**Hand-over after the customer visit: electric centrifugal spray nozzle for crop-spraying drones**

The customer builds drones that spray orchards and rice. Fixed jets give him one droplet size. He wants a centrifugal nozzle whose droplets the pilot can change in flight, from about 50 µm at the lightest flow to no more than 150 µm at full flow. He will take 5,000 a year.

**Supply and command.** 12S to 14S battery, 44 to 58.8 V, fused at 3 A. The nozzle may draw 60 W. It should spin at 20,000 rpm at 0.2 l/min. The command is a servo pulse of 1,000 to 2,000 µs. The cable must reach 1.2 m and unplug near the nozzle.

**Liquid.** 6 mm hose, pump at 1 bar, up to 2 l/min of water-based crop chemicals.

**Fit.** It hangs under a flat pad on the arm. The pads take pairs of M3 screws, 22 mm apart on his main frame and anywhere from 20 to 30 mm on others. Spray must leave at least 250 mm below the pad. Total length must stay under 330 mm and width under 100 mm, cable aside. Mass limit is 450 g with cable, since every gram comes off the tank.

**Abuse.** Pilots land in stubble and catch the spray end. It must give way and spring back, and take 15 N sideways at that end. People also grab it, so allow a 100 N pull along its length.

**Environment.** Outdoors and wet, IP55, -10 to 50 °C.

**Money and shop.** Factory cost should be about 45 dollars. We are a small moulding and turning shop. A mould here can have one side pull at most, and final assembly is two people with hand tools.

## Design

**What the water asks for**

A centrifugal nozzle brings all its liquid to rim speed, so the power is mass flow times rim speed squared. I take an 82 mm disc. At 20,000 rpm (2,094 rad/s) its rim runs at 86 m/s, and 0.2 l/min (0.0033 kg/s) takes 25 W. I estimate another 14 W for air drag, about 15 W for iron, bearings and seal, and 2 W in the windings and controller. That is 56 W against 60.

A 90 mm disc would need 30 + 22 + 15 + 2 = 69 W, and so stop at about 18,700 rpm. At the 100 mm limit, drag grows with the fifth power of the diameter to about 37 W and the water takes 37 W, which is far worse. A disc under 82 mm would save more, but it makes larger drops and crowds more liquid onto each tooth. With 46 teeth at the rim, 2 l/min is already 0.7 ml/s a tooth.

At 2 l/min torque rules. At 7,700 rpm the liquid needs 0.033 kg/s × 806 rad/s × 0.041² = 0.045 N m.

**Where the motor goes**

The motor could sit up in the mount and drive the disc through a long shaft. A 6 mm steel shaft on bearings 230 mm apart has its first bending speed near 13,500 rpm, inside the working range, and it could not pass through a joint that gives. So the motor sits directly above the disc, and only three wires climb the stem. The controller stays in a cup at the top, away from the motor's heat and the spray.

The stator is a bought 22 by 12 mm unit of 500 rpm a volt, or 19.1 N mm an ampere. A 12S pack at 44 V then allows 22,000 rpm before losses, where a winding of 450 would end at 19,800. Three amperes give 57 N mm, and 50 remain after 7 or so of losses, which covers the liquid's 45 and about 1 of air drag. No gearbox or encoder is needed; the controller reads the back EMF.

The stator hangs on a tube under the motor lid, so its leads go straight up past nothing that turns. A steel bell 30 mm across, with 14 magnets, spins round it in a 34 mm chamber. The bell's wall is 2 mm so that it can carry the magnets' flux.

The bearings are 6 × 13 × 5 mm below and 4 × 9 × 4 mm above, 25 mm between centres, good for 30,000 rpm. A spring squeezed 5 mm at 2.4 N/mm preloads them with 12 N. The housing is turned aluminium with seven fins, because the motor is sealed and its heat must leave through the wall.

**A stem that gives**

A plain 20 × 2 mm aluminium tube from pad to motor is stiff: about 48 N per millimetre at the end of a 272 mm arm. A landing that shifts the disc 10 mm would bend the tube for good. A sprung hinge would give, but it adds pivots and a place for wires to chafe.

I put a rubber sleeve between the tube and the mount, vulcanised onto two turned collars. Its free part is 25.5 mm long, 24.5 mm outside and 14.5 inside. With 80 Shore A chloroprene at roughly 9 MPa, 15 N at the disc folds it about 34°, and it should straighten again.

Cap, rod, collars and flange join by M18 × 1 threads, set in epoxy. The weakest metal in the stem is the upper collar, where 3.7 N m makes about 21 MPa.

**The disc and its seat**

Milling 46 teeth and six curved vanes in aluminium would take too much of a 45 dollar cost, so the disc is moulded acetal. A one-piece disc with a roof over its vanes would trap the core, so there are two mouldings: a lower plate, and a toothed disc that carries roof, vanes and teeth. Five coned posts centre one on the other, and five screws hold them. A thin acetal ring at 86 m/s carries 1,410 × 86² = 10.4 MPa. Three times that at the edge of a hole is 31 MPa, below yield when cool. But creep in 50 °C air and fatigue from repeated starts govern here; both must be worked out before release, and an overspeed test must follow.

Balance to G6.3 at this speed allows 6.3 / 2,094 = 0.003 mm of offset. A plain sliding bore can sit 0.01 mm off, so a stainless hub seats on a 1:5 cone on the shaft. Two flats drive it. The washer bears on the hub, which stands 0.1 mm proud of the plastic, so creep in the acetal does not loosen the M3 lock nut.

**Liquid in, liquid out**

The hose enters a push-in fitting on the acetal cover. Its 2.5 mm orifice meters the flow, and the port under it is 3.5 mm wide so as not to choke it. In series with the port and the jets it acts as 4.2 mm², and 0.62 × 4.2 mm² × 14.1 m/s is 2.2 l/min at 1 bar. A 2.2 mm port would pass 2.0 alone, but only 1.6 behind that orifice. The liquid runs inward through a covered channel to a ring gallery and falls from four 2.2 mm jets into the disc's pocket.

The hub's 14 mm head throws stray liquid off the shaft. Behind it are a labyrinth and a springless lip seal running at 6.2 m/s, against a rating of 10. A sealed motor cooling from 80 to 20 °C would pull about 0.17 bar of suction on that lip. So the lid has a breather hole into the stem, and a membrane vent opens downward at the flange.

**Cup, bracket and cable**

Cup, flange, cap, clamp and bracket are moulded in glass-filled nylon. Each mould opens straight, and only the cup needs a side pin, for its cable hole. The bracket plate has two holes 22 mm apart and four radial slots that take M3 pairs from 19.4 to 30.6 mm.

The 4 mm cable passes a grommet and a screwed clamp, with 53 mm of loose cores behind it so that the board can be plugged in while the cup is open. An in-line waterproof connector follows close outside.

**Putting it together**

Seal first, then the balanced rotor with its bearings, then the lid with its stator. The stem is bonded as one unit, the leads are threaded up it, and four screws close it on the housing. Board, cup and bracket follow at the top, and the cover and the disc, balanced on its own cone, at the bottom.

In service the disc comes off with one nut, the cover with four screws, and the nozzle leaves its bracket with two screws from below. The epoxied stem is replaced whole; that is the price of tight, locked joints.

**Against the brief**

- Length: met, 295 mm. Width: met, 82 mm. Spray height: met, at least 277 mm below the pad.
- Mass: I budgeted 345 g. My estimate is now 343 g of pieces and 31 g of wire, so 374 g. That is over my budget and under 450; to be weighed.
- 20,000 rpm at 0.2 l/min within 60 W: to be tested. The sum is 25 + 14 + 15 + 2 = 56 W, and 44 V × 500 is 22,000 rpm before losses. Three amperes leave 50 N mm for the 46 needed at 2 l/min. Drag and losses are my guesses and could eat either margin, so power and torque must be measured with water.
- 2 l/min at 1 bar: to be tested. Orifice, port and jets together should pass about 2.2.
- Droplets: to be tested. I would expect about 50 to 135 µm from a 90 mm disc. At the same speeds this one makes them √(90 / 82) times as large, about 52 to 141, close under the 150 allowed.
- Supply and pulse command: to be tested. The half bridges are rated at 100 V and the supply carries 1.4 A against the 3 A fuse, but the response to the pulse and the 60 W limit are firmware, which is separate work.
- Cable: met, about 1.34 m with its connector. Hose: met, the fitting takes 6 mm tube. Pad screws: met, 22 mm holes and slots for 19.4 to 30.6 mm.
- Giving way, springing back and 15 N sideways: to be tested. The stem is lightly stressed, but across the line of the two bracket posts the feet are narrow. The cup's brim supports each foot only to about 4.3 mm from that line, so 4.0 N m / (2 × 4.3 mm) puts about 465 N in each M3 screw. That pulls its insert back out the way it went in, so the insert's hold in warm, damp nylon must be worked out too.
- 100 N pull: 0.33 MPa in the rubber and 50 N a bracket screw; the rubber's bond is to be pull-tested.
- IP55, chemicals and -10 to 50 °C: to be tested. The weak spot is heat. I estimate the housing at 87 °C in 50 °C air with rotor downwash, and I allow the acetal cover 90. People grab the nozzle, and metal at 87 °C burns. A cage would keep air from the fins with only 3 °C in hand, and the housing's smooth bands are about 4 mm high, too low for a sign that reads. So a hot-surface sign 12 mm high is lasered on two sides of the black rod, just above the cap, with an arrow down to the motor. The manual says to hold the nozzle by its rod until it has cooled. Both only warn; the heat has to be measured. The burn hazard stays open: the motor must give off less heat or the housing gain fin area, until it is safe to touch or can spare the air for a cage.
- One side pull a mould: met. Shop hours for 5,000 a year and assembly by two people: to be timed. Hand tools do not cover the feed plate's laser weld, the vent's hot-ring weld or the balancing, so each needs its own equipment or a supplier.
- 45 dollars: not costed. Moulded discs, stock tube, direct drive and standard bearings serve it.

design.py (build123d, millimetres) builds the pieces and their assembly, and ends with product, the parts list, where each made piece names the folder of its shop programs. Its other words: bodies: what moves as one, the first standing still; joins: how the copies of a body hold; joints: a tree, each at 0 in the pose drawn; flexible: thin and springy; springs: their two ends; order: each copy with the way it comes from, and how far; show: about six seconds of the product at work; stands: false if it is held, hung or bolted down; mounted: what a wall, door or bench holds; part_of: the larger machine; in_place: wound, tied or threaded where it sits; yearly: how many are made in a year; spec: the ratings, loads, sizes and flows of such a product; drives: what moves each axis; tools: tool points with their payload; harnesses: wires and cables with their ends, holds and runs, cut to length; tolerances: datums, sizes and fits that matter, by piece. Part 1 of 2:

FILE: design.py
"""Centrifugal spray nozzle for an agricultural drone: 60 W, 20,000 rpm, 12S to 14S."""

from math import cos, dist, radians, sin, tan

from build123d import *


# Stations along the nozzle, from the shaft's tip (0) toward the mount
LENGTH = 295
DISC_Z = 5
HOUSING_Z = 23
LID_Z = 61
CAP_Z = 63
ROD_Z = 86
COLLAR_Z = 184
NECK_Z = 260.5
FLANGE_Z = 268.5
AXIS_HEIGHT = 46

DRAFT = 1
BORE_DRAFT = 0.5
LEAD_IN = 0.3
ROOT_R = 0.5
WALL = 2

# Fasteners
M25, M25_CLEAR, M25_LENGTH = 2.5, 2.9, 8
M3, M3_CLEAR = 3, 3.4
BRACKET_SCREW_LENGTH = 12
TAPPING_D, TAPPING_LENGTH, TAPPING_PILOT, TAPPING_CLEAR = 2.2, 6.5, 1.75, 2.6
EAR_INSERT_L, POST_INSERT_L = 4, 6
WASHER_D, WASHER_T = 9, 0.8  # ISO 7093 M3

# O-rings and their grooves
CORD, GROOVE_W, GROOVE_DEPTH = 1.5, 2, 1.15
LID_RING, COVER_RING, CUP_RING = 31.5, 30, 39  # bores

# Lower disc plate
DISC_D, DISC_T = 82, 2
POCKET_R, POCKET_RIM_R, POCKET_DEPTH = 14, 17, 1
BOSS_D, BOSS_H, BOSS_ROOT_T = 12.5, 9, 3.6  # round the hub
SPOT_D, SPOT_DEPTH = 10, 0.9  # takes the sprue off and clears the washer
FURROW_R0, FURROW_R1, FURROW_W, FURROW_DEPTH = 31, 37.5, 1.2, 0.5  # one leads to each tooth that no post hides

# Toothed disc
TEETH, TOOTH_W, TOOTH_H = 46, 2.5, 10
TOOTH_INNER_R, TOOTH_FOOT_R, TOOTH_TOP_R = 37.8, 40.8, 39.4
ROOF_R, ROOF_T, EYE_R = 38.6, 1.8, 18
VANES, VANE_H, VANE_T, VANE_SEAT, VANE_PLAY = 6, 4, 1.3, 0.4, 0.2
VANE_ARC = [(20, 0), (24.5, 12), (29, 30)]  # radius and angle
DISC_SCREWS, DISC_SCREW_R, DISC_SCREW_AT, TAPPING_BOSS_D = 5, 34.5, 36, 5
DOWEL_SEAT, DOWEL_CONE = 0.6, 30  # the screws draw the posts' coned tips into the roof, which centres it

# Slinger hub: it seats on the shaft's cone without play, is driven by two flats, and takes the nut's clamp
SLINGER_D, SLINGER_T, HUB_D, HUB_PRESS, HUB_PROUD = 14, 3, 7.5, 0.08, 0.1
TAPER, TAPER_L, TAPER_SHORT = 1 / 5, 7, 0.5  # cone 1:5, DIN 254
FLATS, STUB_D, KEY_PLAY, KEY_L, KEY_CORNER = 3.1, 3.9, 0.08, 4.1, 0.8

# Cover and feed plate, from the housing's underside
COVER_D, COVER_RIM_Z, COVER_T = 74, -4.5, 2
DECK_T, PILOT_H, PILOT_LAND = 2.5, 0.8, 1
COVER_BOSS_D, COVER_BOSS_H = 6, 4.5
SHAFT_HOLE, SKIRT_D, SKIRT_Z = 7, 10, -5.2  # labyrinth round the shaft
GALLERY_R0, GALLERY_R1, GALLERY_WALL, GALLERY_Z, CHANNEL_W = 9.2, 13.2, 1.5, -6.2, 6
FEED_T, FEED_STEP, FEED_PLAY, JETS, JET_D = 1.5, 0.6, 0.15, 4, 2.2
INLET_R, INLET_AT, INLET_BOSS_D, INLET_THREAD = 27, 293, 11, 5  # M5 port; the feed plate's end clears the disc's screw heads
PORT_D, PORT_INSERT_L = 3.5, 5  # wider than the fitting's orifice, which meters the flow
RIB_R, RIB_AT, RIB_W, RIB_H, PIP_D, PIP_H = 33.8, 277, 4.5, 0.6, 2.4, 1.4  # a low rib from the inlet's boss to the rim

# Push-in fitting for 6 mm tube
TUBE_D, FITTING_HEX, FITTING_HEX_H, FITTING_D, FITTING_H, RELEASE_H = 6, 10, 8, 11.5, 13.5, 1.5
FITTING_THREAD_L, FITTING_ORIFICE, RELEASE_D, RELEASE_DEPTH = 4, 2.5, 8, 4

# Finned housing and its lid
FLANGE_D, FOOT_T, BOLT_R = 47, 3.5, 21.25
FINS, FIN_D, FIN_ROOT_D, FIN_T, FIN_PITCH = 7, 40, 36.5, 1.6, 4
CHAMBER_D, FLOOR_T, FLOOR_HOLE = 34, 8.5, 11
SEAL_D, SEAL_W, SEAL_SEAT, SEAL_GRIP = 12, 2, 2.2, 0.15  # springless lip seal 6 x 12 x 2
SCALLOP_D = INLET_BOSS_D + 1.5
LID_SPIGOT, LID_LAND, LID_PLAY, LID_HOLLOW_D, LID_HOLLOW = 4, 1.2, 0.04, 28, 3.6
LEAD_HOLE, LEAD_HOLE_R, LEAD_BORE, LEAD_GROMMET_D = 5, 9.5, 2.2, 7.5
BREATHER_D = M25_CLEAR  # the motor's air passes to the stem and its vent

# Motor: 22 by 12 stator, 12 slots, 14 magnets. The stator hangs from the lid, so its leads pass nothing that turns.
STATOR_STOP_D, TUBE_BORE, BOND = 12.4, 9.3, 0.04
LOWER_BEARING, UPPER_BEARING = (6, 13, 5), (4, 9, 4)  # bore, outside, width: 686 and 684
LOWER_SEAT_D = LOWER_BEARING[1] + 0.02  # the ring is bonded, which keeps its clearance
UPPER_SEAT_D = UPPER_BEARING[1] + 0.01  # G6, the ring slides under its spring
SPRING_D, SPRING_WIRE, SPRING_COILS, SPRING_FREE, SPRING_L = 8.7, 0.8, 3, 11, 6  # 12 N at 2.4 N a mm
STATOR_D, STATOR_BORE, STACK_H, SLOTS, INSULATION = 22, 11, 12, 12, 0.2
YOKE_R, SHOE_R, POLE_W, SLOT_MOUTH = 6.8, 10.1, 2, 1.2
COIL_R0, COIL_R1, COIL_T0, COIL_T1, LINK_H = 7.1, 9.9, 0.6, 1.3, 2
MAGNETS, MAGNET_ARC, AIR_GAP = 14, 25.5, 0.3  # side by side they close the ring, and space themselves
BELL_D, BELL_BORE, BELL_STOP_D, BELL_WEB, END_TURN_ROOM = 30, 26, 24.5, 1.4, 3
BELL_HUB_D, BELL_HUB_H, BELL_PRESS = 11, 4.5, 0.01
VENTS, VENT_D, VENT_R = 6, 4, 9
SHAFT_D, SHAFT_COLLAR_D, SHAFT_COLLAR_H, SHAFT_NECK_D = LOWER_BEARING[0], 7.5, 1, 5
SEAL_LAND_D = SHAFT_D - 0.05  # the bearing passes over it freely
THREAD_L, RELIEF_D, RELIEF_W = 6.2, 2.3, 1  # M3 end

# Flared cap, rod, collars and sleeve
CAP_FLANGE_D, CAP_FLANGE_T, CAP_LUG_R, CAP_CONE_R, CAP_CONE_ANGLE, CAP_BLEND, HEAD_ROOM = 44, 2.5, 2.7, 20.7, 34, 10, 5
ROD_D, ROD_WALL = 20, 2
STEM_THREAD, STEM_PITCH, SPIGOT_L, SOCKET_THREAD, SOCKET_DEPTH = 18, 1, 10, 13, 15  # M18 x 1 at all three joints of the stem
STEM_RELIEF_D, STEM_RELIEF_W, CAP_WAY_D, WIRE_WAY_D = 16.6, 2, 12, 14.5
BEAD_D, BEAD_H, WAIST_H = 24, 4, 1.5
TAIL_D, TAIL_L, ANCHORS, ANCHOR_D, ANCHOR_W, ANCHOR_PITCH = 19.5, 20, 3, 16.5, 4, 6  # grooves that the sleeve's rubber fills
SLEEVE_D, SLEEVE_NOSE = 24.5, 2

# Eared flange and cup
NECK_D, NECK_BLEND, BRIM_D, BASE_T, BRIM_T = 25, 1.2, 46, 3, 3
EAR_R, EAR_AT, EAR_D, EAR_DROP = 26.5, 294, 8.4, 3.5
POST_X, POST_Y, POST_D = 10, 23.6, 7
POST_BOSS_D, POST_BOSS_DROP, POST_HEAD_ROOM = 8.6, 4.5, 6
CUP_D, CUP_H, CUP_EDGE = 43.5, 15.5, 2
LIP_D, LIP_T, LIP_H = 39.2, 1.4, 3.2
MEMBRANE_AT, MEMBRANE_HOLE, MEMBRANE_D, MEMBRANE_T = (15, 0), 2, 6, 0.3  # the vent, which opens downward
CABLE_D, CABLE_Z = 4, 279.6
GROMMET_BORE = 3.6
GRIP_X, GRIP_Y, GRIP_W, GRIP_T, GRIP_WALL, GRIP_DRAFT = 5.4, 15.6, 4.4, 2.3, 1.3, 4  # the cable's clamp
GRIP_BORE, GRIP_RISE = 3.6, 1.5  # its channel, 3.6 by 3.3, squeezes the jacket by a sixth
CABLE_HOLE, CABLE_GROMMET_D, GROMMET_LIP, GROMMET_TAIL, GROMMET_SKIN = 6, 8, 1.2, 5, 0.5

# Controller
BOARD_D, BOARD_T, BOARD_LIFT, BOARD_HOLE, BOARD_PILOT = 35, 1.2, 3, 2.5, 1.85
BOARD_HOLES = [(11, -9), (-11, -9)]  # off the middle, so that it fits one way only
BOARD_RESTS, REST_D = [(12.2, 12.2), (-12.2, 12.2)], 3
BOARD_TURN = 180  # its supply socket faces away from the cable's entry, across the service loop

# Mount bracket
PLATE_W, PLATE_L, PLATE_D, PLATE_T, PLATE_CORNER, PLATE_BLEND = 27.6, 54.8, 40, 3, 1.5, 12
MOUNT_HOLE, MOUNT_HOLE_R, MOUNT_HOLE_AT = 4, 11, 45
MOUNT_SLOT_L, MOUNT_SLOT_R, MOUNT_SLOTS_AT = 9, 12.5, (0, 135)
LEG_Y, LEG_T, LEG_EDGE_X, LEG_FLARE, WING_Y = 24.5, 2.4, 2, 8, 19.3

CONNECTOR_X, CONNECTOR_Y, NUT_D, NUT_L, NUT_FLUTES = 212, -40, 15, 14, 12
PLUG_L, PLUG_D, SOCKET_L, SOCKET_D, BOOT_D, BOOT_RIBS, BOOT_PITCH = 33, 10, 36, 11, 8, 3, 2.8
COUPLING_D = 12
TIE_AT, TIE_ANGLE, TIE_WIRE, STRAND_PITCH = (158, -50, 13), 25, 1, 4.2

# Stations that follow from the sizes
TEETH_Z = DISC_Z + POCKET_DEPTH + DISC_T
HUB_Z = DISC_Z + SPOT_DEPTH - HUB_PROUD
HUB_L = DISC_Z + BOSS_H + SLINGER_T - HUB_Z
TAPER_Z = HUB_Z + HUB_L
STUB_Z = TAPER_Z - TAPER_L + TAPER_SHORT
WASHER_Z = HUB_Z - WASHER_T
SHOULDER_Z = HOUSING_Z + FLOOR_T
LOWER_BEARING_Z = SHOULDER_Z - LOWER_BEARING[2]
BELL_Z = SHOULDER_Z + SHAFT_COLLAR_H
BELL_L = BELL_HUB_H + END_TURN_ROOM + STACK_H
STATOR_Z = BELL_Z + BELL_L - STACK_H
UPPER_BEARING_Z = STATOR_Z + STACK_H
SHAFT_L = UPPER_BEARING_Z + UPPER_BEARING[2]
HOUSING_H = LID_Z - HOUSING_Z
LID_T = CAP_Z - LID_Z
LEAD_GROMMET_Z = CAP_Z + LID_SPIGOT - LID_HOLLOW
ROD_L = COLLAR_Z - ROD_Z
SLEEVE_Z = COLLAR_Z + BEAD_H + WAIST_H
SLEEVE_L = NECK_Z - BEAD_H - SLEEVE_Z
NECK_H = FLANGE_Z - NECK_Z
CUP_Z = FLANGE_Z + BASE_T
BOARD_Z = CUP_Z + BOARD_LIFT
GRIP_Z = CABLE_Z + GRIP_RISE
BRACKET_Z = CUP_Z + BRIM_T
LEG_H = LENGTH - PLATE_T - BRACKET_Z
BRACKET_SCREW_Z = BRACKET_Z + POST_INSERT_L - BRACKET_SCREW_LENGTH

UP = (Align.CENTER, Align.CENTER, Align.MIN)
DOWN = (Align.CENTER, Align.CENTER, Align.MAX)


def polar(radius, angle):
    return radius * cos(radians(angle)), radius * sin(radians(angle))


def lean(height, angle=DRAFT):
    """What a wall of this height loses to its draft."""
    return height * tan(radians(angle))


BOLTS = [polar(BOLT_R, 45 + 90 * k) for k in range(4)]
EARS = [polar(EAR_R, EAR_AT + 180 * k) for k in range(2)]
POSTS = [(-POST_X, -POST_Y), (POST_X, POST_Y)]
GRIP_HOLES = [(-GRIP_X, -GRIP_Y), (GRIP_X, -GRIP_Y)]
BOARD_BOSSES, BOARD_STUDS = ([tuple(Vector(xy).rotate(Axis.Z, BOARD_TURN))[:2] for xy in places] for places in (BOARD_HOLES, BOARD_RESTS))
DISC_HOLES = [polar(DISC_SCREW_R, DISC_SCREW_AT + 360 / DISC_SCREWS * k) for k in range(DISC_SCREWS)]


def half_section(corners):
    """A sketch to revolve about Z. A corner is (radius, z), or (radius, z, fillet); a negative fillet is a chamfer."""
    with BuildSketch(Plane.XZ, mode=Mode.PRIVATE) as section:
        Polygon(*[corner[:2] for corner in corners], align=None)
        for r, z, size in (corner for corner in corners if len(corner) == 3):
            vertex = section.vertices().sort_by_distance((r, z, 0))[0]
            if size > 0:
                fillet(vertex, size)
            else:
                chamfer(vertex, -size)
    return section.sketch


# ---------------------------------------------------------------- disc


def vane_sketch(z, width):
    with BuildLine(mode=Mode.PRIVATE) as curve:
        ThreePointArc(*[polar(*point) for point in VANE_ARC])
    with BuildSketch(Plane.XY.offset(z), mode=Mode.PRIVATE) as vanes:
        with PolarLocations(0, VANES):
            SlotArc(curve.edge(), width)
    return vanes.sketch


def make_disc_post():
    r = TAPPING_BOSS_D / 2
    with BuildPart(mode=Mode.PRIVATE) as post:
        revolve(half_section([
            (0, 0), (r + lean(VANE_H, 3 * DRAFT), 0), (r, VANE_H), (r - lean(DOWEL_SEAT, DOWEL_CONE), VANE_H + DOWEL_SEAT),
            (0, VANE_H + DOWEL_SEAT)]), Axis.Z)
    return post.part


def make_lower_plate():
    top = POCKET_DEPTH + DISC_T
    bore, post = (HUB_D - HUB_PRESS) / 2, make_disc_post()
    with BuildPart() as plate:
        revolve(half_section([
            (bore, 0), (POCKET_R + 0.3, 0), (POCKET_RIM_R + 0.3, POCKET_DEPTH), (DISC_D / 2 - lean(DISC_T), POCKET_DEPTH, 0.6),
            (DISC_D / 2, top), (POCKET_RIM_R, top), (POCKET_R, DISC_T), (BOSS_D / 2, BOSS_ROOT_T, 1),
            (BOSS_D / 2 - lean(BOSS_H), BOSS_H), (bore, BOSS_H, -0.4)]), Axis.Z)
        extrude(vane_sketch(top, VANE_T + VANE_PLAY), amount=VANE_SEAT + VANE_PLAY, dir=(0, 0, -1), mode=Mode.SUBTRACT)
        open_ways = [angle for angle in (360 / TEETH * k for k in range(TEETH))
                     if all(dist(polar(DISC_SCREW_R, angle), xy) > TAPPING_BOSS_D / 2 + FURROW_W for xy in DISC_HOLES)]
        with BuildSketch(*[Plane.YZ.rotated((0, 0, angle)).offset(FURROW_R0) for angle in open_ways]):
            Polygon((-FURROW_W / 2, top), (0, top - FURROW_DEPTH), (FURROW_W / 2, top), align=None)
        extrude(amount=FURROW_R1 - FURROW_R0, mode=Mode.SUBTRACT)
        with Locations(*[(x, y, top) for x, y in DISC_HOLES]):
            add(post)
            Hole(TAPPING_PILOT / 2)
        Cylinder(SPOT_D / 2, SPOT_DEPTH, align=UP, mode=Mode.SUBTRACT)
    return plate.part


def make_tooth():
    with BuildPart(mode=Mode.PRIVATE) as tooth:
        with BuildSketch(Plane.YZ):  # widest at the roof, where the mould parts
            foot, waist, tip = TOOTH_W / 2 - lean(VANE_H), TOOTH_W / 2, TOOTH_W / 2 - lean(TOOTH_H - VANE_H, 4 * DRAFT)
            Polygon((-foot, 0), (foot, 0), (waist, VANE_H), (tip, TOOTH_H), (-tip, TOOTH_H), (-waist, VANE_H), align=None)
        extrude(amount=DISC_D / 2)
        revolve(half_section([
            (TOOTH_INNER_R + lean(VANE_H), 0), (TOOTH_FOOT_R, 0), (TOOTH_TOP_R, TOOTH_H),
            (TOOTH_INNER_R + lean(TOOTH_H - VANE_H), TOOTH_H), (TOOTH_INNER_R, VANE_H)]).rotate(Axis.Z, 180), Axis.Z, mode=Mode.INTERSECT)
    return tooth.part


def make_toothed_disc():
    tooth, post = make_tooth(), make_disc_post()
    with BuildPart() as disc:
        revolve(half_section([(EYE_R, VANE_H), (ROOF_R, VANE_H), (ROOF_R - lean(ROOF_T), VANE_H + ROOF_T), (EYE_R, VANE_H + ROOF_T)]), Axis.Z)
        with PolarLocations(0, TEETH):
            add(tooth)
        extrude(vane_sketch(VANE_H, VANE_T), amount=VANE_H + VANE_SEAT, dir=(0, 0, -1), taper=BORE_DRAFT)
        with Locations(*DISC_HOLES):
            add(post, mode=Mode.SUBTRACT)
            Hole(TAPPING_CLEAR / 2)
    return disc.part


def taper_r(z):
    """The radius of the shaft's cone at station z."""
    return (SEAL_LAND_D - TAPER * (TAPER_Z - z)) / 2


def make_hub():
    """Its head is the slinger: flat on top, so that it holds no liquid. Its shank has a straight knurl."""
    head, key = HUB_L - SLINGER_T, HUB_L - TAPER_L
    with BuildPart() as hub:
        revolve(half_section([
            (0, 0), (HUB_D / 2, 0, -LEAD_IN), (HUB_D / 2, head), (SLINGER_D / 2, head), (SLINGER_D / 2, HUB_L, -LEAD_IN),
            (taper_r(TAPER_Z), HUB_L, -LEAD_IN), (taper_r(HUB_Z + key), key), (0, key)]), Axis.Z)
        with BuildSketch():
            RectangleRounded(FLATS + KEY_PLAY, KEY_L, KEY_CORNER)
        extrude(amount=key, mode=Mode.SUBTRACT)
    return hub.part


# ---------------------------------------------------------------- cover and liquid way


def passage_sketch(z, grow):
    """The ring gallery and the channel that feeds it from the inlet, grown on every side."""
    with BuildSketch(Plane.XY.offset(z), mode=Mode.PRIVATE) as passage:
        Circle(GALLERY_R1 + grow)
        with Locations(polar(INLET_R / 2, INLET_AT)):
            SlotCenterToCenter(INLET_R, CHANNEL_W + 2 * grow, rotation=INLET_AT)
        fillet(passage.vertices().sort_by_distance((*polar(GALLERY_R1, INLET_AT), 0))[:2], 3 - grow)
        Circle(GALLERY_R0 - grow, mode=Mode.SUBTRACT)
    return passage.sketch


def make_cover_rib(crest):
    """The rib follows the cover's slope, which begins at the radius crest, and ends in a round pip."""
    end = polar(RIB_R, RIB_AT)
    pip = COVER_RIM_Z + (PILOT_H - COVER_RIM_Z) * (COVER_D / 2 - RIB_R) / (COVER_D / 2 - crest)
    with BuildPart(mode=Mode.PRIVATE) as rib:
        with BuildSketch(Plane.XY.offset(COVER_RIM_Z - 1)):
            SlotCenterPoint((Vector(end) + Vector(polar(INLET_R + 2, INLET_AT))) / 2, end, RIB_W)
        extrude(amount=RIB_H + PILOT_H - COVER_RIM_Z + 1, taper=DRAFT)
        revolve(half_section([
            (crest, PILOT_H - 0.5), (COVER_D / 2, COVER_RIM_Z - 0.5), (COVER_D / 2, COVER_RIM_Z + RIB_H), (crest, PILOT_H + RIB_H)]),
            Axis.Z, mode=Mode.INTERSECT)
        with Locations((*end, pip)):
            Cone(PIP_D / 2, PIP_D / 2 - lean(PIP_H, 5 * DRAFT), PIP_H, align=UP)
    return rib.part


def make_cover():
    pilot = FLANGE_D / 2 + 0.1
    rib = make_cover_rib(pilot + PILOT_LAND)
    with BuildPart() as cover:
        revolve(half_section([
            (SHAFT_HOLE / 2 + lean(-SKIRT_Z), SKIRT_Z), (SKIRT_D / 2 - lean(DECK_T), SKIRT_Z), (SKIRT_D / 2, -DECK_T),
            (INLET_R + 1, -DECK_T), (COVER_D / 2 - 1, COVER_RIM_Z - COVER_T), (COVER_D / 2, COVER_RIM_Z - COVER_T),
            (COVER_D / 2 - lean(COVER_T), COVER_RIM_Z, 0.8), (pilot + PILOT_LAND, PILOT_H), (pilot, PILOT_H, -LEAD_IN), (pilot, 0),
            (COVER_RING / 2 + GROOVE_W, 0), (COVER_RING / 2 + GROOVE_W, -GROOVE_DEPTH), (COVER_RING / 2, -GROOVE_DEPTH),
            (COVER_RING / 2, 0), (SHAFT_HOLE / 2, 0)]), Axis.Z)
        depth = -GALLERY_Z - DECK_T
        extrude(passage_sketch(GALLERY_Z, GALLERY_WALL), amount=depth, taper=-DRAFT)
        with Locations((*polar(INLET_R, INLET_AT), -DECK_T - 0.5)):
            rise = FOOT_T + DECK_T + 0.5
            Cone(INLET_BOSS_D / 2 + lean(rise), INLET_BOSS_D / 2, rise, align=UP)
        add(rib)
        extrude(passage_sketch(GALLERY_Z, 0), amount=depth, taper=DRAFT, mode=Mode.SUBTRACT)
        with Locations(polar(INLET_R, INLET_AT)):
            Hole(PORT_D / 2)
        with Locations((*polar(INLET_R, INLET_AT), FOOT_T)):
            Cylinder((INLET_THREAD + 1) / 2, PORT_INSERT_L, align=DOWN, mode=Mode.SUBTRACT)
        with Locations(*[(x, y, -COVER_BOSS_H) for x, y in BOLTS]):
            Cone(COVER_BOSS_D / 2, COVER_BOSS_D / 2 + 0.1, COVER_BOSS_H - DECK_T, align=UP)
            Hole(M25_CLEAR / 2)
    return cover.part


def make_feed_plate():
    with BuildPart() as plate:
        extrude(passage_sketch(0, GALLERY_WALL), amount=-FEED_T)
        extrude(passage_sketch(0, -FEED_PLAY), amount=FEED_STEP)  # the step that locates it for welding
        with PolarLocations((GALLERY_R0 + GALLERY_R1) / 2, JETS, INLET_AT + 45):
            Hole(JET_D / 2)
    return plate.part


def make_inlet_fitting():
    with BuildPart() as body:
        with BuildSketch():
            RegularPolygon(FITTING_HEX / 2, 6, major_radius=False)
        extrude(amount=FITTING_HEX_H)
        revolve(half_section([
            (0, -FITTING_THREAD_L), (INLET_THREAD / 2, -FITTING_THREAD_L, -0.5), (INLET_THREAD / 2, 0), (FITTING_HEX / 2 - 0.2, 0),
            (FITTING_HEX / 2 - 0.2, FITTING_HEX_H + 1), (FITTING_D / 2, FITTING_HEX_H + 1, -0.5), (FITTING_D / 2, FITTING_H, -0.5), (0, FITTING_H)]), Axis.Z)
        Hole(FITTING_ORIFICE / 2)
        with Locations((0, 0, FITTING_H)):
            Cylinder(TUBE_D / 2 + 0.1, FITTING_H - 1.5, align=DOWN, mode=Mode.SUBTRACT)
            Cylinder(RELEASE_D / 2, RELEASE_DEPTH, align=DOWN, mode=Mode.SUBTRACT)
    return body.part


def make_release_ring():
    with BuildPart() as ring:
        revolve(half_section([
            (TUBE_D / 2 + 0.1, -RELEASE_DEPTH), (RELEASE_D / 2, -RELEASE_DEPTH), (RELEASE_D / 2, 0.4), (FITTING_D / 2 - 0.3, 0.4),
            (FITTING_D / 2 - 0.3, RELEASE_H, -LEAD_IN), (TUBE_D / 2 + 0.1, RELEASE_H, -LEAD_IN)]), Axis.Z)
    return ring.part


# ---------------------------------------------------------------- motor

FIN_GROOVES = [FOOT_T + FIN_PITCH * k for k in range(FINS + 1)]
FIN_GAP = FIN_PITCH - FIN_T


def make_housing():
    fins, seat = [], LOWER_BEARING_Z - HOUSING_Z
    for z in FIN_GROOVES:
        below = FLANGE_D if z == FIN_GROOVES[0] else FIN_D
        above = FLANGE_D if z == FIN_GROOVES[-1] else FIN_D
        fins += [(below / 2, z, -LEAD_IN), (FIN_ROOT_D / 2, z), (FIN_ROOT_D / 2, z + FIN_GAP), (above / 2, z + FIN_GAP, -LEAD_IN)]
    with BuildPart() as housing:
        revolve(half_section([
            (SEAL_D / 2, 0, -LEAD_IN), (FLANGE_D / 2, 0, -LEAD_IN), *fins, (FLANGE_D / 2, HOUSING_H, -0.4), (CHAMBER_D / 2, HOUSING_H, -0.6),
            (CHAMBER_D / 2, FLOOR_T, ROOT_R), (LOWER_SEAT_D / 2, FLOOR_T, -LEAD_IN), (LOWER_SEAT_D / 2, seat), (FLOOR_HOLE / 2, seat),
            (FLOOR_HOLE / 2, SEAL_SEAT), (SEAL_D / 2, SEAL_SEAT)]), Axis.Z)
        with Locations(polar(INLET_R, INLET_AT)):  # room for the inlet's boss, which also clocks the cover
            Cylinder(SCALLOP_D / 2, FOOT_T, align=UP, mode=Mode.SUBTRACT)
        with Locations(*BOLTS):
            Cylinder(M25 / 2, FOOT_T, align=UP, mode=Mode.SUBTRACT)
        with Locations(*[(x, y, HOUSING_H) for x, y in BOLTS]):
            Cylinder(M25 / 2, HOUSING_H - FIN_GROOVES[-1] - FIN_GAP, align=DOWN, mode=Mode.SUBTRACT)
    return housing.part


def make_lid():
    """The lid with the tube that carries the stator outside and the upper bearing inside."""
    spigot, root = (CHAMBER_D - LID_PLAY) / 2, CHAMBER_D / 2 - GROOVE_DEPTH
    groove, top = LID_SPIGOT - LID_LAND, LID_T + LID_SPIGOT
    side = [(FLANGE_D / 2, 0, -0.4), (spigot, 0), (spigot, groove - GROOVE_W), (root, groove - GROOVE_W), (root, groove), (spigot, groove),
            (spigot, LID_SPIGOT, -0.4)]
    tube, mouth, stop = (STATOR_BORE - BOND) / 2, STATOR_Z - LID_Z, STATOR_Z + STACK_H - LID_Z
    seat, spring = UPPER_BEARING_Z - LID_Z - 0.5, SHAFT_L + SPRING_L - LID_Z
    with BuildPart() as lid:
        revolve(half_section([
            (0, spring), (UPPER_SEAT_D / 2, spring), (UPPER_SEAT_D / 2, seat), (TUBE_BORE / 2, seat - 0.5), (TUBE_BORE / 2, mouth, -LEAD_IN),
            (tube, mouth, -LEAD_IN), (tube, stop), (STATOR_STOP_D / 2, stop), (STATOR_STOP_D / 2, -LID_SPIGOT, ROOT_R),
            *[(r, -z, *edge) for r, z, *edge in reversed(side)], *[(r, LID_T + z, *edge) for r, z, *edge in side],
            (LID_HOLLOW_D / 2, top, -LEAD_IN), (LID_HOLLOW_D / 2, top - LID_HOLLOW, ROOT_R), (0, top - LID_HOLLOW)]), Axis.Z)
        with Locations((LEAD_HOLE_R, 0)):
            Hole(LEAD_HOLE / 2)
        with Locations((-LEAD_HOLE_R, 0)):
            Hole(BREATHER_D / 2)
        with Locations(*BOLTS):
            Hole(M25_CLEAR / 2)
    return lid.part


def slot_outline():
    """One winding slot of the stator, about +X."""
    def flank(radius):
        return tuple(Vector(radius, -POLE_W / 2 - INSULATION).rotate(Axis.Z, 180 / SLOTS))[:2]
    side = [flank(YOKE_R), flank(SHOE_R), (SHOE_R + 0.3, SLOT_MOUTH / 2), (STATOR_D / 2 + 0.5, SLOT_MOUTH / 2)]
    return [(x, -y) for x, y in side] + side[::-1]


def make_stator():
    """As bought: the stack in its epoxy coat, twelve coils, and the links between them, laced and varnished."""
    with BuildPart() as coil:
        for radius, thick in ((COIL_R0, COIL_T0), (COIL_R1, COIL_T1)):
            with BuildSketch(Plane.YZ.offset(radius)):
                with Locations((0, STACK_H / 2)):
                    RectangleRounded(POLE_W + 2 * (INSULATION + thick), STACK_H + 2 * (INSULATION + thick), thick)
        loft(ruled=True)
    with BuildPart() as stator:
        with BuildSketch():
            Circle(STATOR_D / 2)
            Circle(STATOR_BORE / 2, mode=Mode.SUBTRACT)
            with PolarLocations(0, SLOTS, 180 / SLOTS):
                Polygon(*slot_outline(), align=None, mode=Mode.SUBTRACT)
        extrude(amount=STACK_H)
        with PolarLocations(0, SLOTS):
            add(coil.part)
        with BuildSketch(Plane.XY.offset(STACK_H + LINK_H)):
            Circle(COIL_R1 - 0.1)
            Circle(COIL_R0 + 0.4, mode=Mode.SUBTRACT)
        extrude(amount=COIL_T0 - LINK_H)
    return stator.part


def make_bell():
    web, stop, bore = BELL_HUB_H - BELL_WEB, BELL_L - STACK_H, (SHAFT_D - BELL_PRESS) / 2
    with BuildPart() as bell:
        revolve(half_section([
            (bore, 0, -LEAD_IN), (BELL_HUB_D / 2, 0, -LEAD_IN), (BELL_HUB_D / 2, web, ROOT_R), (BELL_D / 2, web, -0.6), (BELL_D / 2, BELL_L, -0.2),
            (BELL_BORE / 2, BELL_L, -LEAD_IN), (BELL_BORE / 2, stop), (BELL_STOP_D / 2, stop), (BELL_STOP_D / 2, BELL_HUB_H, ROOT_R),
            (bore, BELL_HUB_H)]), Axis.Z)
        with PolarLocations(VENT_R, VENTS):
            Hole(VENT_D / 2)
    return bell.part


def make_magnet():
    inner, outer = STATOR_D / 2 + AIR_GAP, (BELL_BORE - BOND) / 2
    with BuildPart() as magnet:
        revolve(half_section([(inner, 0), (outer, 0, -0.25), (outer, STACK_H, -0.25), (inner, STACK_H)]), Axis.Z, MAGNET_ARC)
    return magnet.part


def make_shaft():
    r, land, journal = SHAFT_D / 2, SEAL_LAND_D / 2, UPPER_BEARING[0] / 2
    with BuildPart() as shaft:
        revolve(half_section([
            (0, 0), (M3 / 2, 0, -0.4), (M3 / 2, THREAD_L - RELIEF_W), (RELIEF_D / 2, THREAD_L - RELIEF_W), (RELIEF_D / 2, THREAD_L),
            (STUB_D / 2, THREAD_L), (STUB_D / 2, STUB_Z), (taper_r(STUB_Z), STUB_Z), (land, TAPER_Z), (land, LOWER_BEARING_Z - 1),
            (r, LOWER_BEARING_Z), (r, SHOULDER_Z), (SHAFT_COLLAR_D / 2, SHOULDER_Z), (SHAFT_COLLAR_D / 2, BELL_Z), (r, BELL_Z),
            (r, BELL_Z + BELL_HUB_H + LEAD_IN, -LEAD_IN), (SHAFT_NECK_D / 2, BELL_Z + BELL_HUB_H + LEAD_IN), (SHAFT_NECK_D / 2, UPPER_BEARING_Z),
            (journal, UPPER_BEARING_Z), (journal, SHAFT_L, -LEAD_IN), (0, SHAFT_L)]), Axis.Z)
        with PolarLocations(FLATS / 2, 2):  # the flats that drive the hub
            Box(1, STUB_D, STUB_Z - 0.1, align=(Align.MIN, Align.CENTER, Align.MIN), mode=Mode.SUBTRACT)
    return shaft.part


def make_inner_ring(bore, outside, width):
    shoulder = bore / 2 + 0.15 * (outside - bore)
    with BuildPart() as ring:
        revolve(half_section([(bore / 2, 0, -0.15), (shoulder, 0), (shoulder, width), (bore / 2, width, -0.15)]), Axis.Z)
    return ring.part


def make_outer_ring(bore, outside, width):
    """The outer ring with its balls and its two recessed seals."""
    land = 0.15 * (outside - bore)
    lip, shoulder, recess = bore / 2 + land + 0.03, outside / 2 - land, 0.3
    with BuildPart() as ring:
        revolve(half_section([
            (lip, recess), (shoulder, recess), (shoulder, 0), (outside / 2, 0, -0.15), (outside / 2, width, -0.15),
            (shoulder, width), (shoulder, width - recess), (lip, width - recess)]), Axis.Z)
    return ring.part


def make_preload_spring():
    with BuildPart() as spring:
        Cylinder(SPRING_D / 2, SPRING_L, align=UP)
        Hole(SPRING_D / 2 - SPRING_WIRE)
    return spring.part


def make_shaft_seal():
    """Its lip leans toward the wet side."""
    lip, rim = (SEAL_LAND_D - SEAL_GRIP) / 2, (SEAL_D + SEAL_GRIP) / 2
    with BuildPart() as seal:
        revolve(half_section([
            (lip, 0.2), (lip + 0.5, 0.2), (lip + 1.1, SEAL_W - 0.8), (rim - 1, SEAL_W - 0.8), (rim - 1, 0), (rim, 0), (rim, SEAL_W, -LEAD_IN),
            (lip + 0.8, SEAL_W), (lip, 0.5)]), Axis.Z)
    return seal.part


# ---------------------------------------------------------------- stem


def spigot_corners():
    """A threaded spigot of the stem, from its shoulder at z = 0 to its end."""
    return [(STEM_RELIEF_D / 2, 0), (STEM_RELIEF_D / 2, STEM_RELIEF_W), (STEM_THREAD / 2, STEM_RELIEF_W), (STEM_THREAD / 2, SPIGOT_L, -0.7)]


def make_cap(stock=0):
    """stock: what the moulding carries on its spigot and in its socket, to be turned off."""
    shoulder = ROD_Z - CAP_Z
    end = shoulder + SPIGOT_L
    throat = CAP_FLANGE_T + (CAP_CONE_R - ROD_D / 2) / tan(radians(CAP_CONE_ANGLE))
    socket, bore, blank = LID_SPIGOT + 0.6, CHAMBER_D / 2 - stock, STEM_THREAD / 2 + stock
    spigot = [(blank, 0), (blank - stock / 2, SPIGOT_L)] if stock else spigot_corners()
    with BuildPart() as cap:
        revolve(half_section([
            (bore, 0, -0.6), (CAP_FLANGE_D / 2, 0), (CAP_FLANGE_D / 2 - lean(CAP_FLANGE_T), CAP_FLANGE_T), (CAP_CONE_R, CAP_FLANGE_T),
            (ROD_D / 2 + lean(shoulder - throat), throat, CAP_BLEND), (ROD_D / 2, shoulder), *[(r, shoulder + z, *edge) for r, z, *edge in spigot],
            (CAP_WAY_D / 2, end), (CAP_WAY_D / 2 + 0.5, shoulder), (CAP_WAY_D / 2 + 1.2, throat, CAP_BLEND),
            (CHAMBER_D / 2 - 0.6, socket), (bore - stock / 3, socket)]), Axis.Z)
        with Locations(*BOLTS):
            Cone(CAP_LUG_R, CAP_LUG_R - lean(CAP_FLANGE_T), CAP_FLANGE_T, align=UP)
            Hole(M25_CLEAR / 2)
        with Locations(*[(x, y, CAP_FLANGE_T) for x, y in BOLTS]):  # scallops for the screws' heads
            Cone(HEAD_ROOM / 2, HEAD_ROOM / 2 + lean(throat), throat, align=UP, mode=Mode.SUBTRACT)
    return cap.part


def make_rod():
    bore = ROD_D / 2 - ROD_WALL
    end = [(bore, SOCKET_DEPTH), (STEM_THREAD / 2 - STEM_PITCH / 2, SOCKET_DEPTH), (STEM_THREAD / 2 - STEM_PITCH / 2, SOCKET_THREAD),
           (STEM_THREAD / 2, SOCKET_THREAD), (STEM_THREAD / 2, 0), (ROD_D / 2, 0)]
    with BuildPart() as rod:
        revolve(half_section(end + [(r, ROD_L - z) for r, z in reversed(end)]), Axis.Z)
    return rod.part


def tail_corners():
    """A collar's grooved tail, from its root at z = 0 to its end."""
    grooves = [corner for top in (k * ANCHOR_PITCH for k in range(1, ANCHORS + 1)) for corner in
               ((TAIL_D / 2, top - ANCHOR_W), (ANCHOR_D / 2, top - ANCHOR_W), (ANCHOR_D / 2, top), (TAIL_D / 2, top))]
    return [(TAIL_D / 2, 0), *grooves, (TAIL_D / 2, TAIL_L, 1), (WIRE_WAY_D / 2, TAIL_L)]


def make_collar():
    root = BEAD_H + WAIST_H
    with BuildPart() as collar:
        revolve(half_section([
            (WIRE_WAY_D / 2, -SPIGOT_L, -LEAD_IN), *[(r, -z, *edge) for r, z, *edge in reversed(spigot_corners())],
            (BEAD_D / 2, 0, 1), (BEAD_D / 2, BEAD_H, 1), (ROD_D / 2, BEAD_H), (ROD_D / 2, root),
            *[(r, root + z, *edge) for r, z, *edge in tail_corners()]]), Axis.Z)
    return collar.part


def make_sleeve():
    """Vulcanised onto both collars."""
    seat = SLEEVE_L - WAIST_H
    with BuildPart() as sleeve:
        revolve(half_section([
            *reversed(tail_corners()), (SLEEVE_D / 2, 0, SLEEVE_NOSE), (SLEEVE_D / 2, SLEEVE_L, 0.6), (ROD_D / 2, SLEEVE_L), (ROD_D / 2, seat),
            *[(r, seat - z, *edge) for r, z, *edge in tail_corners()]]), Axis.Z)
    return sleeve.part


# ---------------------------------------------------------------- mount


def brim_sketch():
    """The round outline with its four ears that flange and cup share."""
    with BuildSketch(mode=Mode.PRIVATE) as brim:
        Circle(BRIM_D / 2)
        SlotCenterPoint((0, 0), EARS[0], EAR_D)
        SlotCenterPoint((0, 0), POSTS[0], POST_BOSS_D)
        fillet([v for v in brim.vertices() if abs(Vector(v).length - BRIM_D / 2) < 0.01 and abs(v.Y) > 1], 1.5)
    return brim.sketch


def make_flange():
    seat = BRACKET_SCREW_Z - FLANGE_Z
    board = BASE_T + BOARD_LIFT
    pilot = TAPPING_LENGTH - BOARD_T + 0.7
    with BuildPart() as flange:
        extrude(brim_sketch(), amount=BASE_T)
        revolve(half_section([
            (0, -NECK_H), (NECK_D / 2 - lean(NECK_H), -NECK_H, 0.6), (NECK_D / 2, 0, NECK_BLEND), (LIP_D / 2, 0), (LIP_D / 2, BASE_T),
            (0, BASE_T)]), Axis.Z)
        revolve(half_section([  # the lip that centres the cup and carries its O-ring
            (LIP_D / 2 - LIP_T, BASE_T), (LIP_D / 2, BASE_T), (LIP_D / 2 - lean(LIP_H, BORE_DRAFT), BASE_T + LIP_H, -0.4),
            (LIP_D / 2 - LIP_T + lean(LIP_H), BASE_T + LIP_H)]), Axis.Z)
        with Locations(*EARS):
            Cone(EAR_D / 2 - 0.3, EAR_D / 2 - 0.1, EAR_DROP, align=DOWN)
            Hole((M25 + 1) / 2)
        with Locations(*POSTS):
            Cone(POST_BOSS_D / 2 - 0.2, POST_BOSS_D / 2 - 0.1, POST_BOSS_DROP, align=DOWN)
            Hole(M3_CLEAR / 2)
        with Locations(*[(x, y, seat) for x, y in POSTS]):
            Cone(POST_HEAD_ROOM / 2 + lean(POST_BOSS_DROP), POST_HEAD_ROOM / 2, POST_BOSS_DROP, align=DOWN, mode=Mode.SUBTRACT)
        with Locations(*BOARD_BOSSES):  # blind bosses for the controller
            Cone(TAPPING_BOSS_D / 2, TAPPING_BOSS_D / 2 - lean(board), board, align=UP)
            Cone(TAPPING_BOSS_D / 2 - 0.4, TAPPING_BOSS_D / 2, WALL, align=DOWN)
        with Locations(*[(x, y, board) for x, y in BOARD_BOSSES]):
            Hole(BOARD_PILOT / 2, pilot)
        with Locations(*[(x, y, BASE_T) for x, y in BOARD_STUDS]):
            Cone(REST_D / 2 + lean(BOARD_LIFT), REST_D / 2, BOARD_LIFT, align=UP)
        with Locations(MEMBRANE_AT):
            Hole(MEMBRANE_HOLE / 2)
        with Locations((0, 0, BASE_T)):
            Cone(STEM_THREAD / 2, STEM_THREAD / 2 + STEM_PITCH, STEM_PITCH, align=DOWN, mode=Mode.SUBTRACT)
            Hole(STEM_THREAD / 2)
    return flange.part


def make_membrane():
    with BuildPart() as membrane:
        Cylinder(MEMBRANE_D / 2, MEMBRANE_T, align=UP)
    return membrane.part


def make_saddle():
    """Under the cup's roof: two bosses for the cable's clamp, on a rib that bears the jacket and runs from wall to wall."""
    drop = CUP_Z + CUP_H - WALL - GRIP_Z
    with BuildPart(mode=Mode.PRIVATE) as saddle:
        with BuildSketch(Plane.XY.offset(GRIP_Z - CUP_Z)):
            with Locations((0, -GRIP_Y)):
                Rectangle(CUP_D, GRIP_WALL)
            Circle((CUP_D - WALL) / 2, mode=Mode.INTERSECT)
            with Locations(*GRIP_HOLES):
                Circle(GRIP_W / 2)
        extrude(amount=drop + 0.3, taper=-BORE_DRAFT)
    return saddle.part


def make_cable_clamp():
    """A bridge over the jacket. Its ears go down solid on the saddle, which sets the squeeze."""
    outside = GRIP_BORE / 2 + GRIP_WALL
    with BuildPart() as clamp:
        with BuildSketch():
            SlotCenterToCenter(2 * GRIP_X, GRIP_W)
        extrude(amount=-GRIP_RISE - outside, taper=GRIP_DRAFT)
        with BuildSketch(Plane.XZ):
            with Locations((0, -GRIP_T / 2)):
                Rectangle(2 * (GRIP_X + GRIP_W), GRIP_T)
            with Locations((0, -GRIP_RISE)):
                Circle(outside)
                Circle(GRIP_BORE / 2, mode=Mode.SUBTRACT)
                Rectangle(GRIP_BORE, 2 * outside, align=(Align.CENTER, Align.MIN), mode=Mode.SUBTRACT)
        extrude(amount=GRIP_W, both=True, mode=Mode.INTERSECT)
        with Locations((-GRIP_X, 0), (GRIP_X, 0)):
            Hole(TAPPING_CLEAR / 2)
    return clamp.part


def make_cup():
    saddle = make_saddle()
    outer, inner, rebate = CUP_D / 2, CUP_D / 2 - WALL, LIP_D / 2 + GROOVE_DEPTH
    with BuildPart() as cup:
        extrude(brim_sketch(), amount=BRIM_T)
        revolve(half_section([(0, 0), (outer, 0), (outer - lean(CUP_H), CUP_H, CUP_EDGE), (0, CUP_H)]), Axis.Z)
        revolve(half_section([
            (0, 0), (rebate + LEAD_IN, 0), (rebate, LEAD_IN), (rebate - lean(GROOVE_W, BORE_DRAFT), GROOVE_W), (inner, GROOVE_W),
            (inner - lean(CUP_H - WALL), CUP_H - WALL, 1), (0, CUP_H - WALL)]), Axis.Z, mode=Mode.SUBTRACT)
        with Locations(*EARS):
            Hole(M25_CLEAR / 2)
        with Locations(*POSTS):
            Hole(M3_CLEAR / 2)
        with BuildSketch(Plane.XZ):
            with Locations((0, CABLE_Z - CUP_Z)):
                Circle(CABLE_HOLE / 2)
        extrude(amount=CUP_D, mode=Mode.SUBTRACT)
        add(saddle)
        with Locations(*[(x, y, GRIP_Z - CUP_Z) for x, y in GRIP_HOLES]):
            Cylinder(BOARD_PILOT / 2, TAPPING_LENGTH - GRIP_T + 0.5, align=UP, mode=Mode.SUBTRACT)
    return cup.part


def make_leg():
    """One leg of the bracket: a post, a flared wall that arches over the cable, and a wing toward the cup."""
    arch = CABLE_D / 2 + 0.6
    crown = CABLE_Z - BRACKET_Z + arch
    with BuildPart(mode=Mode.PRIVATE) as leg:
        with BuildSketch(Plane.XZ):
            with BuildLine():
                Polyline((LEG_EDGE_X + LEG_FLARE, LEG_H), (-POST_X, LEG_H), (-POST_X, 0), (-arch - 0.2, 0), (-arch, crown - arch))
                RadiusArc((-arch, crown - arch), (0, crown), arch + 0.2)
                Polyline((0, crown), (LEG_EDGE_X - 0.1, crown), (LEG_EDGE_X, LEG_H - LEG_FLARE))
                RadiusArc((LEG_EDGE_X, LEG_H - LEG_FLARE), (LEG_EDGE_X + LEG_FLARE, LEG_H), LEG_FLARE + 2)
            make_face()
        extrude(amount=PLATE_L / 2)
        with BuildSketch(Plane.YZ):
            with Locations((-LEG_Y, LEG_H / 2)):
                Trapezoid(LEG_T, LEG_H, 90 - DRAFT, rotation=180)
        extrude(amount=PLATE_W, both=True, mode=Mode.INTERSECT)
        with Locations((-POST_X, -POST_Y)):
            Cone(POST_D / 2, POST_D / 2 + lean(LEG_H, 0.7), LEG_H, align=UP)
        with BuildSketch(Plane((0, 0, LEG_H), (1, 0, 0), (0, 0, -1))):
            with Locations((-POST_X - POST_D / 2, WING_Y)):
                Rectangle(WALL, POST_Y - WING_Y, align=Align.MIN)
        extrude(amount=LEG_H, taper=DRAFT)
        with Locations((-POST_X, -POST_Y)):
            Cylinder((M3 + 1) / 2, POST_INSERT_L, align=UP, mode=Mode.SUBTRACT)
            Cone(M3_CLEAR / 2 + 0.1, M3_CLEAR / 2 - 0.1, LEG_H, align=UP, mode=Mode.SUBTRACT)
    return leg.part


def make_bracket():
    leg = make_leg()
    with BuildPart() as bracket:
        with BuildSketch(Plane.XY.offset(LEG_H)) as plate:
            Rectangle(PLATE_W, PLATE_L)
            fillet([v for v in plate.vertices() if v.X * v.Y > 0], PLATE_W / 2 - POST_X)
            fillet([v for v in plate.vertices() if v.X * v.Y < 0], PLATE_CORNER)
            Circle(PLATE_D / 2)
            fillet([v for v in plate.vertices() if 1 < abs(v.Y) < PLATE_D / 2], PLATE_BLEND)
            with PolarLocations(MOUNT_HOLE_R, 2, MOUNT_HOLE_AT):
                Circle(MOUNT_HOLE / 2, mode=Mode.SUBTRACT)
            for angle in MOUNT_SLOTS_AT:
                with PolarLocations(MOUNT_SLOT_R, 2, angle):
                    SlotOverall(MOUNT_SLOT_L, M3_CLEAR, mode=Mode.SUBTRACT)
        extrude(amount=PLATE_T)
        with PolarLocations(0, 2):
            add(leg)
    return bracket.part


def make_controller():
    with BuildPart() as board:
        with BuildSketch():
            Circle(BOARD_D / 2)
            with Locations(*BOARD_HOLES):
                Circle(BOARD_HOLE / 2, mode=Mode.SUBTRACT)
        extrude(amount=BOARD_T)
    return board.part


# ---------------------------------------------------------------- standard parts


def hexagon(across_flats, z):
    with BuildSketch(Plane.XY.offset(z), mode=Mode.PRIVATE) as sketch:
        RegularPolygon(across_flats / 2, 6, major_radius=False)
    return sketch.sketch


def make_cap_screw(d, length, head, key):
    with BuildPart() as screw:
        revolve(half_section([(0, -length), (d / 2, -length, -0.12 * d), (d / 2, 0), (head / 2, 0), (head / 2, d, -0.1 * d), (0, d)]), Axis.Z)
        extrude(hexagon(key, d), amount=-0.55 * d, mode=Mode.SUBTRACT)
    return screw.part


def make_tapping_screw():
    with BuildPart() as screw:
        revolve(half_section([
            (0, -TAPPING_LENGTH), (0.2, -TAPPING_LENGTH), (TAPPING_D / 2, 0.8 * TAPPING_D - TAPPING_LENGTH), (TAPPING_D / 2, 0),
            (2.1, 0), (2.1, 1.8, 0.7), (0, 1.8)]), Axis.Z)
        with BuildSketch(Plane.XY.offset(1.8)):
            Rectangle(2.2, 0.5)
            Rectangle(0.5, 2.2)
        extrude(amount=-1, mode=Mode.SUBTRACT)
    return screw.part


def make_insert(d, length):
    with BuildPart() as insert:
        Cylinder((d + 1) / 2, length, align=DOWN)
        Hole(d / 2)
    return insert.part

def make_lock_nut():
    with BuildPart() as nut:
        extrude(hexagon(5.5, 0), amount=2.4)
        revolve(half_section([(0, 2.4), (2.6, 2.4), (2.6, 4, 0.6), (0, 4)]), Axis.Z)
        Hole(M3 / 2)
    return nut.part


def make_washer():
    with BuildPart() as washer:
        Cylinder(WASHER_D / 2, WASHER_T, align=UP)
        Hole(1.6)
    return washer.part


def make_o_ring(bore):
    with BuildPart() as ring:
        Torus((bore + CORD) / 2, CORD / 2)
    return ring.part


def make_cable_grommet():
    bore, hole, outside, end = GROMMET_BORE / 2, CABLE_HOLE / 2, CABLE_GROMMET_D / 2, WALL / 2 + GROMMET_LIP
    with BuildPart() as grommet:
        revolve(half_section([
            (bore, -end, 0.3), (outside, -end, 0.6), (outside, -WALL / 2), (hole, -WALL / 2), (hole, WALL / 2), (outside, WALL / 2),
            (outside, end, 0.6), (bore + GROMMET_SKIN, end), (bore + GROMMET_SKIN, end + GROMMET_TAIL), (bore, end + GROMMET_TAIL)]), Axis.Z)
    return grommet.part


def make_lead_grommet():
    bore, shank, length = LEAD_BORE / 2, (LEAD_HOLE + SEAL_GRIP) / 2, LID_T + 2 * LID_SPIGOT - LID_HOLLOW
    with BuildPart() as grommet:
        revolve(half_section([
            (shank - 0.6, -length), (shank, -length, -LEAD_IN), (shank, 0), (LEAD_GROMMET_D / 2, 0), (LEAD_GROMMET_D / 2, GROMMET_LIP, 0.6),
            (bore, GROMMET_LIP, 0.3), (bore, -length / 3)]), Axis.Z)
    return grommet.part


def make_connector_half(length, d):
    """One overmoulded half of the in-line connector, from the mating face to the end of its ribbed boot."""
    boot = length - BOOT_RIBS * BOOT_PITCH
    ribs = [(BOOT_D / 2 - deep, boot + k * BOOT_PITCH + z) for k in range(BOOT_RIBS) for deep, z in ((0, 0), (0.7, 0), (0.7, 1), (0, 1))]
    with BuildPart() as half:
        revolve(half_section([
            (0, 0), (COUPLING_D / 2, 0), (COUPLING_D / 2, NUT_L / 2 - WALL), (d / 2, NUT_L / 2 - WALL), (d / 2, NUT_L), *ribs,
            (BOOT_D / 2, length, 0.6), (0, length)]), Axis.Z)
    return half.part


def make_coupling_nut():
    end = NUT_L / 2
    with BuildPart() as nut:
        revolve(half_section([
            (COUPLING_D / 2, -end), (NUT_D / 2, -end, 0.6), (NUT_D / 2, end, 1), (PLUG_D / 2, end), (PLUG_D / 2, end - WALL),
            (COUPLING_D / 2, end - WALL)]), Axis.Z)
        with BuildSketch(Plane.XY.offset(3 - end)):
            with PolarLocations(NUT_D / 2 + 0.7, NUT_FLUTES):
                Circle(1.3)
        extrude(amount=NUT_L, mode=Mode.SUBTRACT)
    return nut.part


def make_twist_tie():
    radius = STRAND_PITCH + (CABLE_D + TIE_WIRE) / 2
    with BuildPart() as tie:
        Torus(radius, TIE_WIRE / 2)
        with Locations(Location((*polar(radius + 1.3 * TIE_WIRE, 215), 0), (0, 0, 215)) * Rot(90, 0, 0)):  # the kink where it was doubled
            Torus(1.1 * TIE_WIRE, TIE_WIRE / 2 - 0.05)
        for points in ([(*polar(radius, 35), 0), (9.5, 6, 1.5), (13, 9, 2.5), (14.5, 12, 2), (17.5, 19, -0.5)],
                       [(14.5, 12, 2), (16.5, 13.5, 5.5), (18, 12, 9), (16, 10.5, 6.5), (14, 10, 4)]):
            with BuildLine() as tail:
                Spline(*points)
            with BuildSketch(Plane(tail.line @ 0, z_dir=tail.line % 0)):
                Circle(TIE_WIRE / 2 - 0.05)
            sweep(path=tail.line)
    return tie.part


# ---------------------------------------------------------------- assembly

NOZZLE = Pos(0, 0, AXIS_HEIGHT) * Rot(0, 90, 0)
OVER = Rot(180, 0, 0)
CONNECTOR = Pos(CONNECTOR_X, CONNECTOR_Y, NUT_D / 2) * Rot(0, 90, 0)
TIE = Plane(TIE_AT, x_dir=polar(1, TIE_ANGLE + 90), z_dir=polar(1, TIE_ANGLE))
GROMMET_XY = (0, WALL / 2 + 0.2 - CUP_D / 2)


def at(z, xy=(0, 0), turn=0):
    """The place of a piece at station z of the nozzle."""
    return NOZZLE * Pos(*xy, z) * Rot(0, 0, turn)


def point(z, xy=(0, 0)):
    return [z, xy[1], AXIS_HEIGHT - xy[0]]


def copies(name, count):
    return [f"{name}-{k + 1}" for k in range(count)]


def put(names, way, travel):
    return {"put": [names] if isinstance(names, str) else names, "from": way, "travel": travel}


def stem_thread(male, start, end):
    return {"male": male, "d": STEM_THREAD, "pitch": STEM_PITCH, "from": [0, 0, start], "to": [0, 0, end]}


if __name__ == "__main__":
    collar, magnet, tapping_screw = make_collar(), make_magnet(), make_tapping_screw()
    screw, bracket_screw = make_cap_screw(M25, M25_LENGTH, 4.5, 2), make_cap_screw(M3, BRACKET_SCREW_LENGTH, 5.5, 2.5)
    ear_insert, post_insert, lid_ring = make_insert(M25, EAR_INSERT_L), make_insert(M3, POST_INSERT_L), make_o_ring(LID_RING)
    inlet = polar(INLET_R, INLET_AT)
    assembly = Compound(children=[
        at(HOUSING_Z) * make_housing(),  # Finned housing-1
        at(HOUSING_Z + SEAL_SEAT - SEAL_W) * make_shaft_seal(),  # Shaft seal-1
        at(0) * make_shaft(),  # Shaft-1
        at(BELL_Z) * make_bell(),  # Rotor bell-1
        *[at(STATOR_Z, turn=360 / MAGNETS * k) * magnet for k in range(MAGNETS)],  # Magnet
        at(LOWER_BEARING_Z) * make_outer_ring(*LOWER_BEARING),  # Lower bearing outer ring-1
        at(LOWER_BEARING_Z) * make_inner_ring(*LOWER_BEARING),  # Lower bearing inner ring-1
        at(UPPER_BEARING_Z) * make_outer_ring(*UPPER_BEARING),  # Upper bearing outer ring-1
        at(UPPER_BEARING_Z) * make_inner_ring(*UPPER_BEARING),  # Upper bearing inner ring-1
        at(SHAFT_L) * make_preload_spring(),  # Preload spring-1
        at(STATOR_Z) * make_stator(),  # Wound stator-1
        at(LID_Z) * make_lid(),  # Motor lid-1
        *[at(LID_Z + LID_T / 2 + side * (LID_T / 2 + LID_SPIGOT - LID_LAND - GROOVE_W / 2)) * lid_ring for side in (-1, 1)],  # Lid O-ring
        at(LEAD_GROMMET_Z, (LEAD_HOLE_R, 0)) * make_lead_grommet(),  # Lead grommet-1
        at(CAP_Z) * make_cap(),  # Flared cap-1
        *[at(CAP_Z + CAP_FLANGE_T, xy) * screw for xy in BOLTS],  # Cap screw, thread lock
        at(ROD_Z) * make_rod(),  # Rod-1
        at(COLLAR_Z) * collar,  # Collar-1
        at(SLEEVE_Z) * make_sleeve(),  # Sleeve-1
        at(NECK_Z) * OVER * collar,  # Collar-2
        at(FLANGE_Z) * make_flange(),  # Eared flange-1
        *[at(CUP_Z, xy) * ear_insert for xy in EARS],  # Ear insert
        at(CUP_Z, MEMBRANE_AT) * make_membrane(),  # Vent membrane-1
        at(BOARD_Z, turn=BOARD_TURN) * make_controller(),  # Controller-1
        *[at(BOARD_Z + BOARD_T, xy) * tapping_screw for xy in BOARD_BOSSES],  # Board screw
        at(CUP_Z + GROOVE_W / 2) * make_o_ring(CUP_RING),  # Cup O-ring-1
        at(CUP_Z) * make_cup(),  # Mount cup-1
        at(CABLE_Z, GROMMET_XY) * Rot(90, 0, 0) * make_cable_grommet(),  # Cable grommet-1
        at(GRIP_Z, (0, -GRIP_Y)) * make_cable_clamp(),  # Cable clamp-1
        *[at(GRIP_Z - GRIP_T, xy) * OVER * tapping_screw for xy in GRIP_HOLES],  # Clamp screw
        *[at(BRACKET_Z, xy) * screw for xy in EARS],  # Cup screw, thread lock
        at(BRACKET_Z) * make_bracket(),  # Mount bracket-1
        *[at(BRACKET_Z, xy) * OVER * post_insert for xy in POSTS],  # Post insert
        *[at(BRACKET_SCREW_Z, xy) * OVER * bracket_screw for xy in POSTS],  # Bracket screw, thread lock
        at(HOUSING_Z - GROOVE_DEPTH / 2) * make_o_ring(COVER_RING),  # Cover O-ring-1
        at(HOUSING_Z) * make_cover(),  # Cover-1
        at(HOUSING_Z + FOOT_T, inlet) * make_insert(INLET_THREAD, PORT_INSERT_L),  # Port insert-1
        at(HOUSING_Z + GALLERY_Z) * make_feed_plate(),  # Feed plate-1
        *[at(HOUSING_Z - COVER_BOSS_H, xy) * OVER * screw for xy in BOLTS],  # Cover screw, thread lock
        at(HOUSING_Z + FOOT_T, inlet, INLET_AT + 30) * make_inlet_fitting(),  # Inlet fitting-1
        at(HOUSING_Z + FOOT_T + FITTING_H, inlet) * make_release_ring(),  # Inlet release ring-1
        at(HUB_Z) * make_hub(),  # Slinger hub-1
        at(DISC_Z) * make_lower_plate(),  # Lower disc plate-1
        at(TEETH_Z) * make_toothed_disc(),  # Toothed disc-1
        *[at(TEETH_Z + VANE_H + ROOF_T, xy) * tapping_screw for xy in DISC_HOLES],  # Disc screw
        at(WASHER_Z) * make_washer(),  # Disc washer-1
        at(WASHER_Z) * OVER * make_lock_nut(),  # Disc nut-1
        CONNECTOR * make_connector_half(PLUG_L, PLUG_D),  # Cable plug-1
        CONNECTOR * make_coupling_nut(),  # Plug coupling ring-1
        CONNECTOR * OVER * make_connector_half(SOCKET_L, SOCKET_D),  # Cable socket-1
        TIE.location * make_twist_tie(),  # Twist tie-1
    ])

MOUNT_END, DISC_END = [1, 0, 0], [-1, 0, 0]
NYLON = {"material": "PA6-GF30", "finish": "black plastic"}
ACETAL = {"material": "acetal (POM)", "finish": "black plastic"}
ANODISED = {"material": "aluminium 6061-T6", "finish": "anodised aluminium"}
STAINLESS = {"material": "stainless steel 304", "finish": "stainless steel"}
FKM = {"material": "rubber FKM", "finish": "black rubber"}
EPDM = {"material": "rubber EPDM", "finish": "black rubber"}
BEARING_686 = {"bought": "stainless ball bearing S686-2RS, 6 x 13 x 5, clearance MC5, 30000 rpm", "material": "stainless steel", "finish": "stainless steel"}
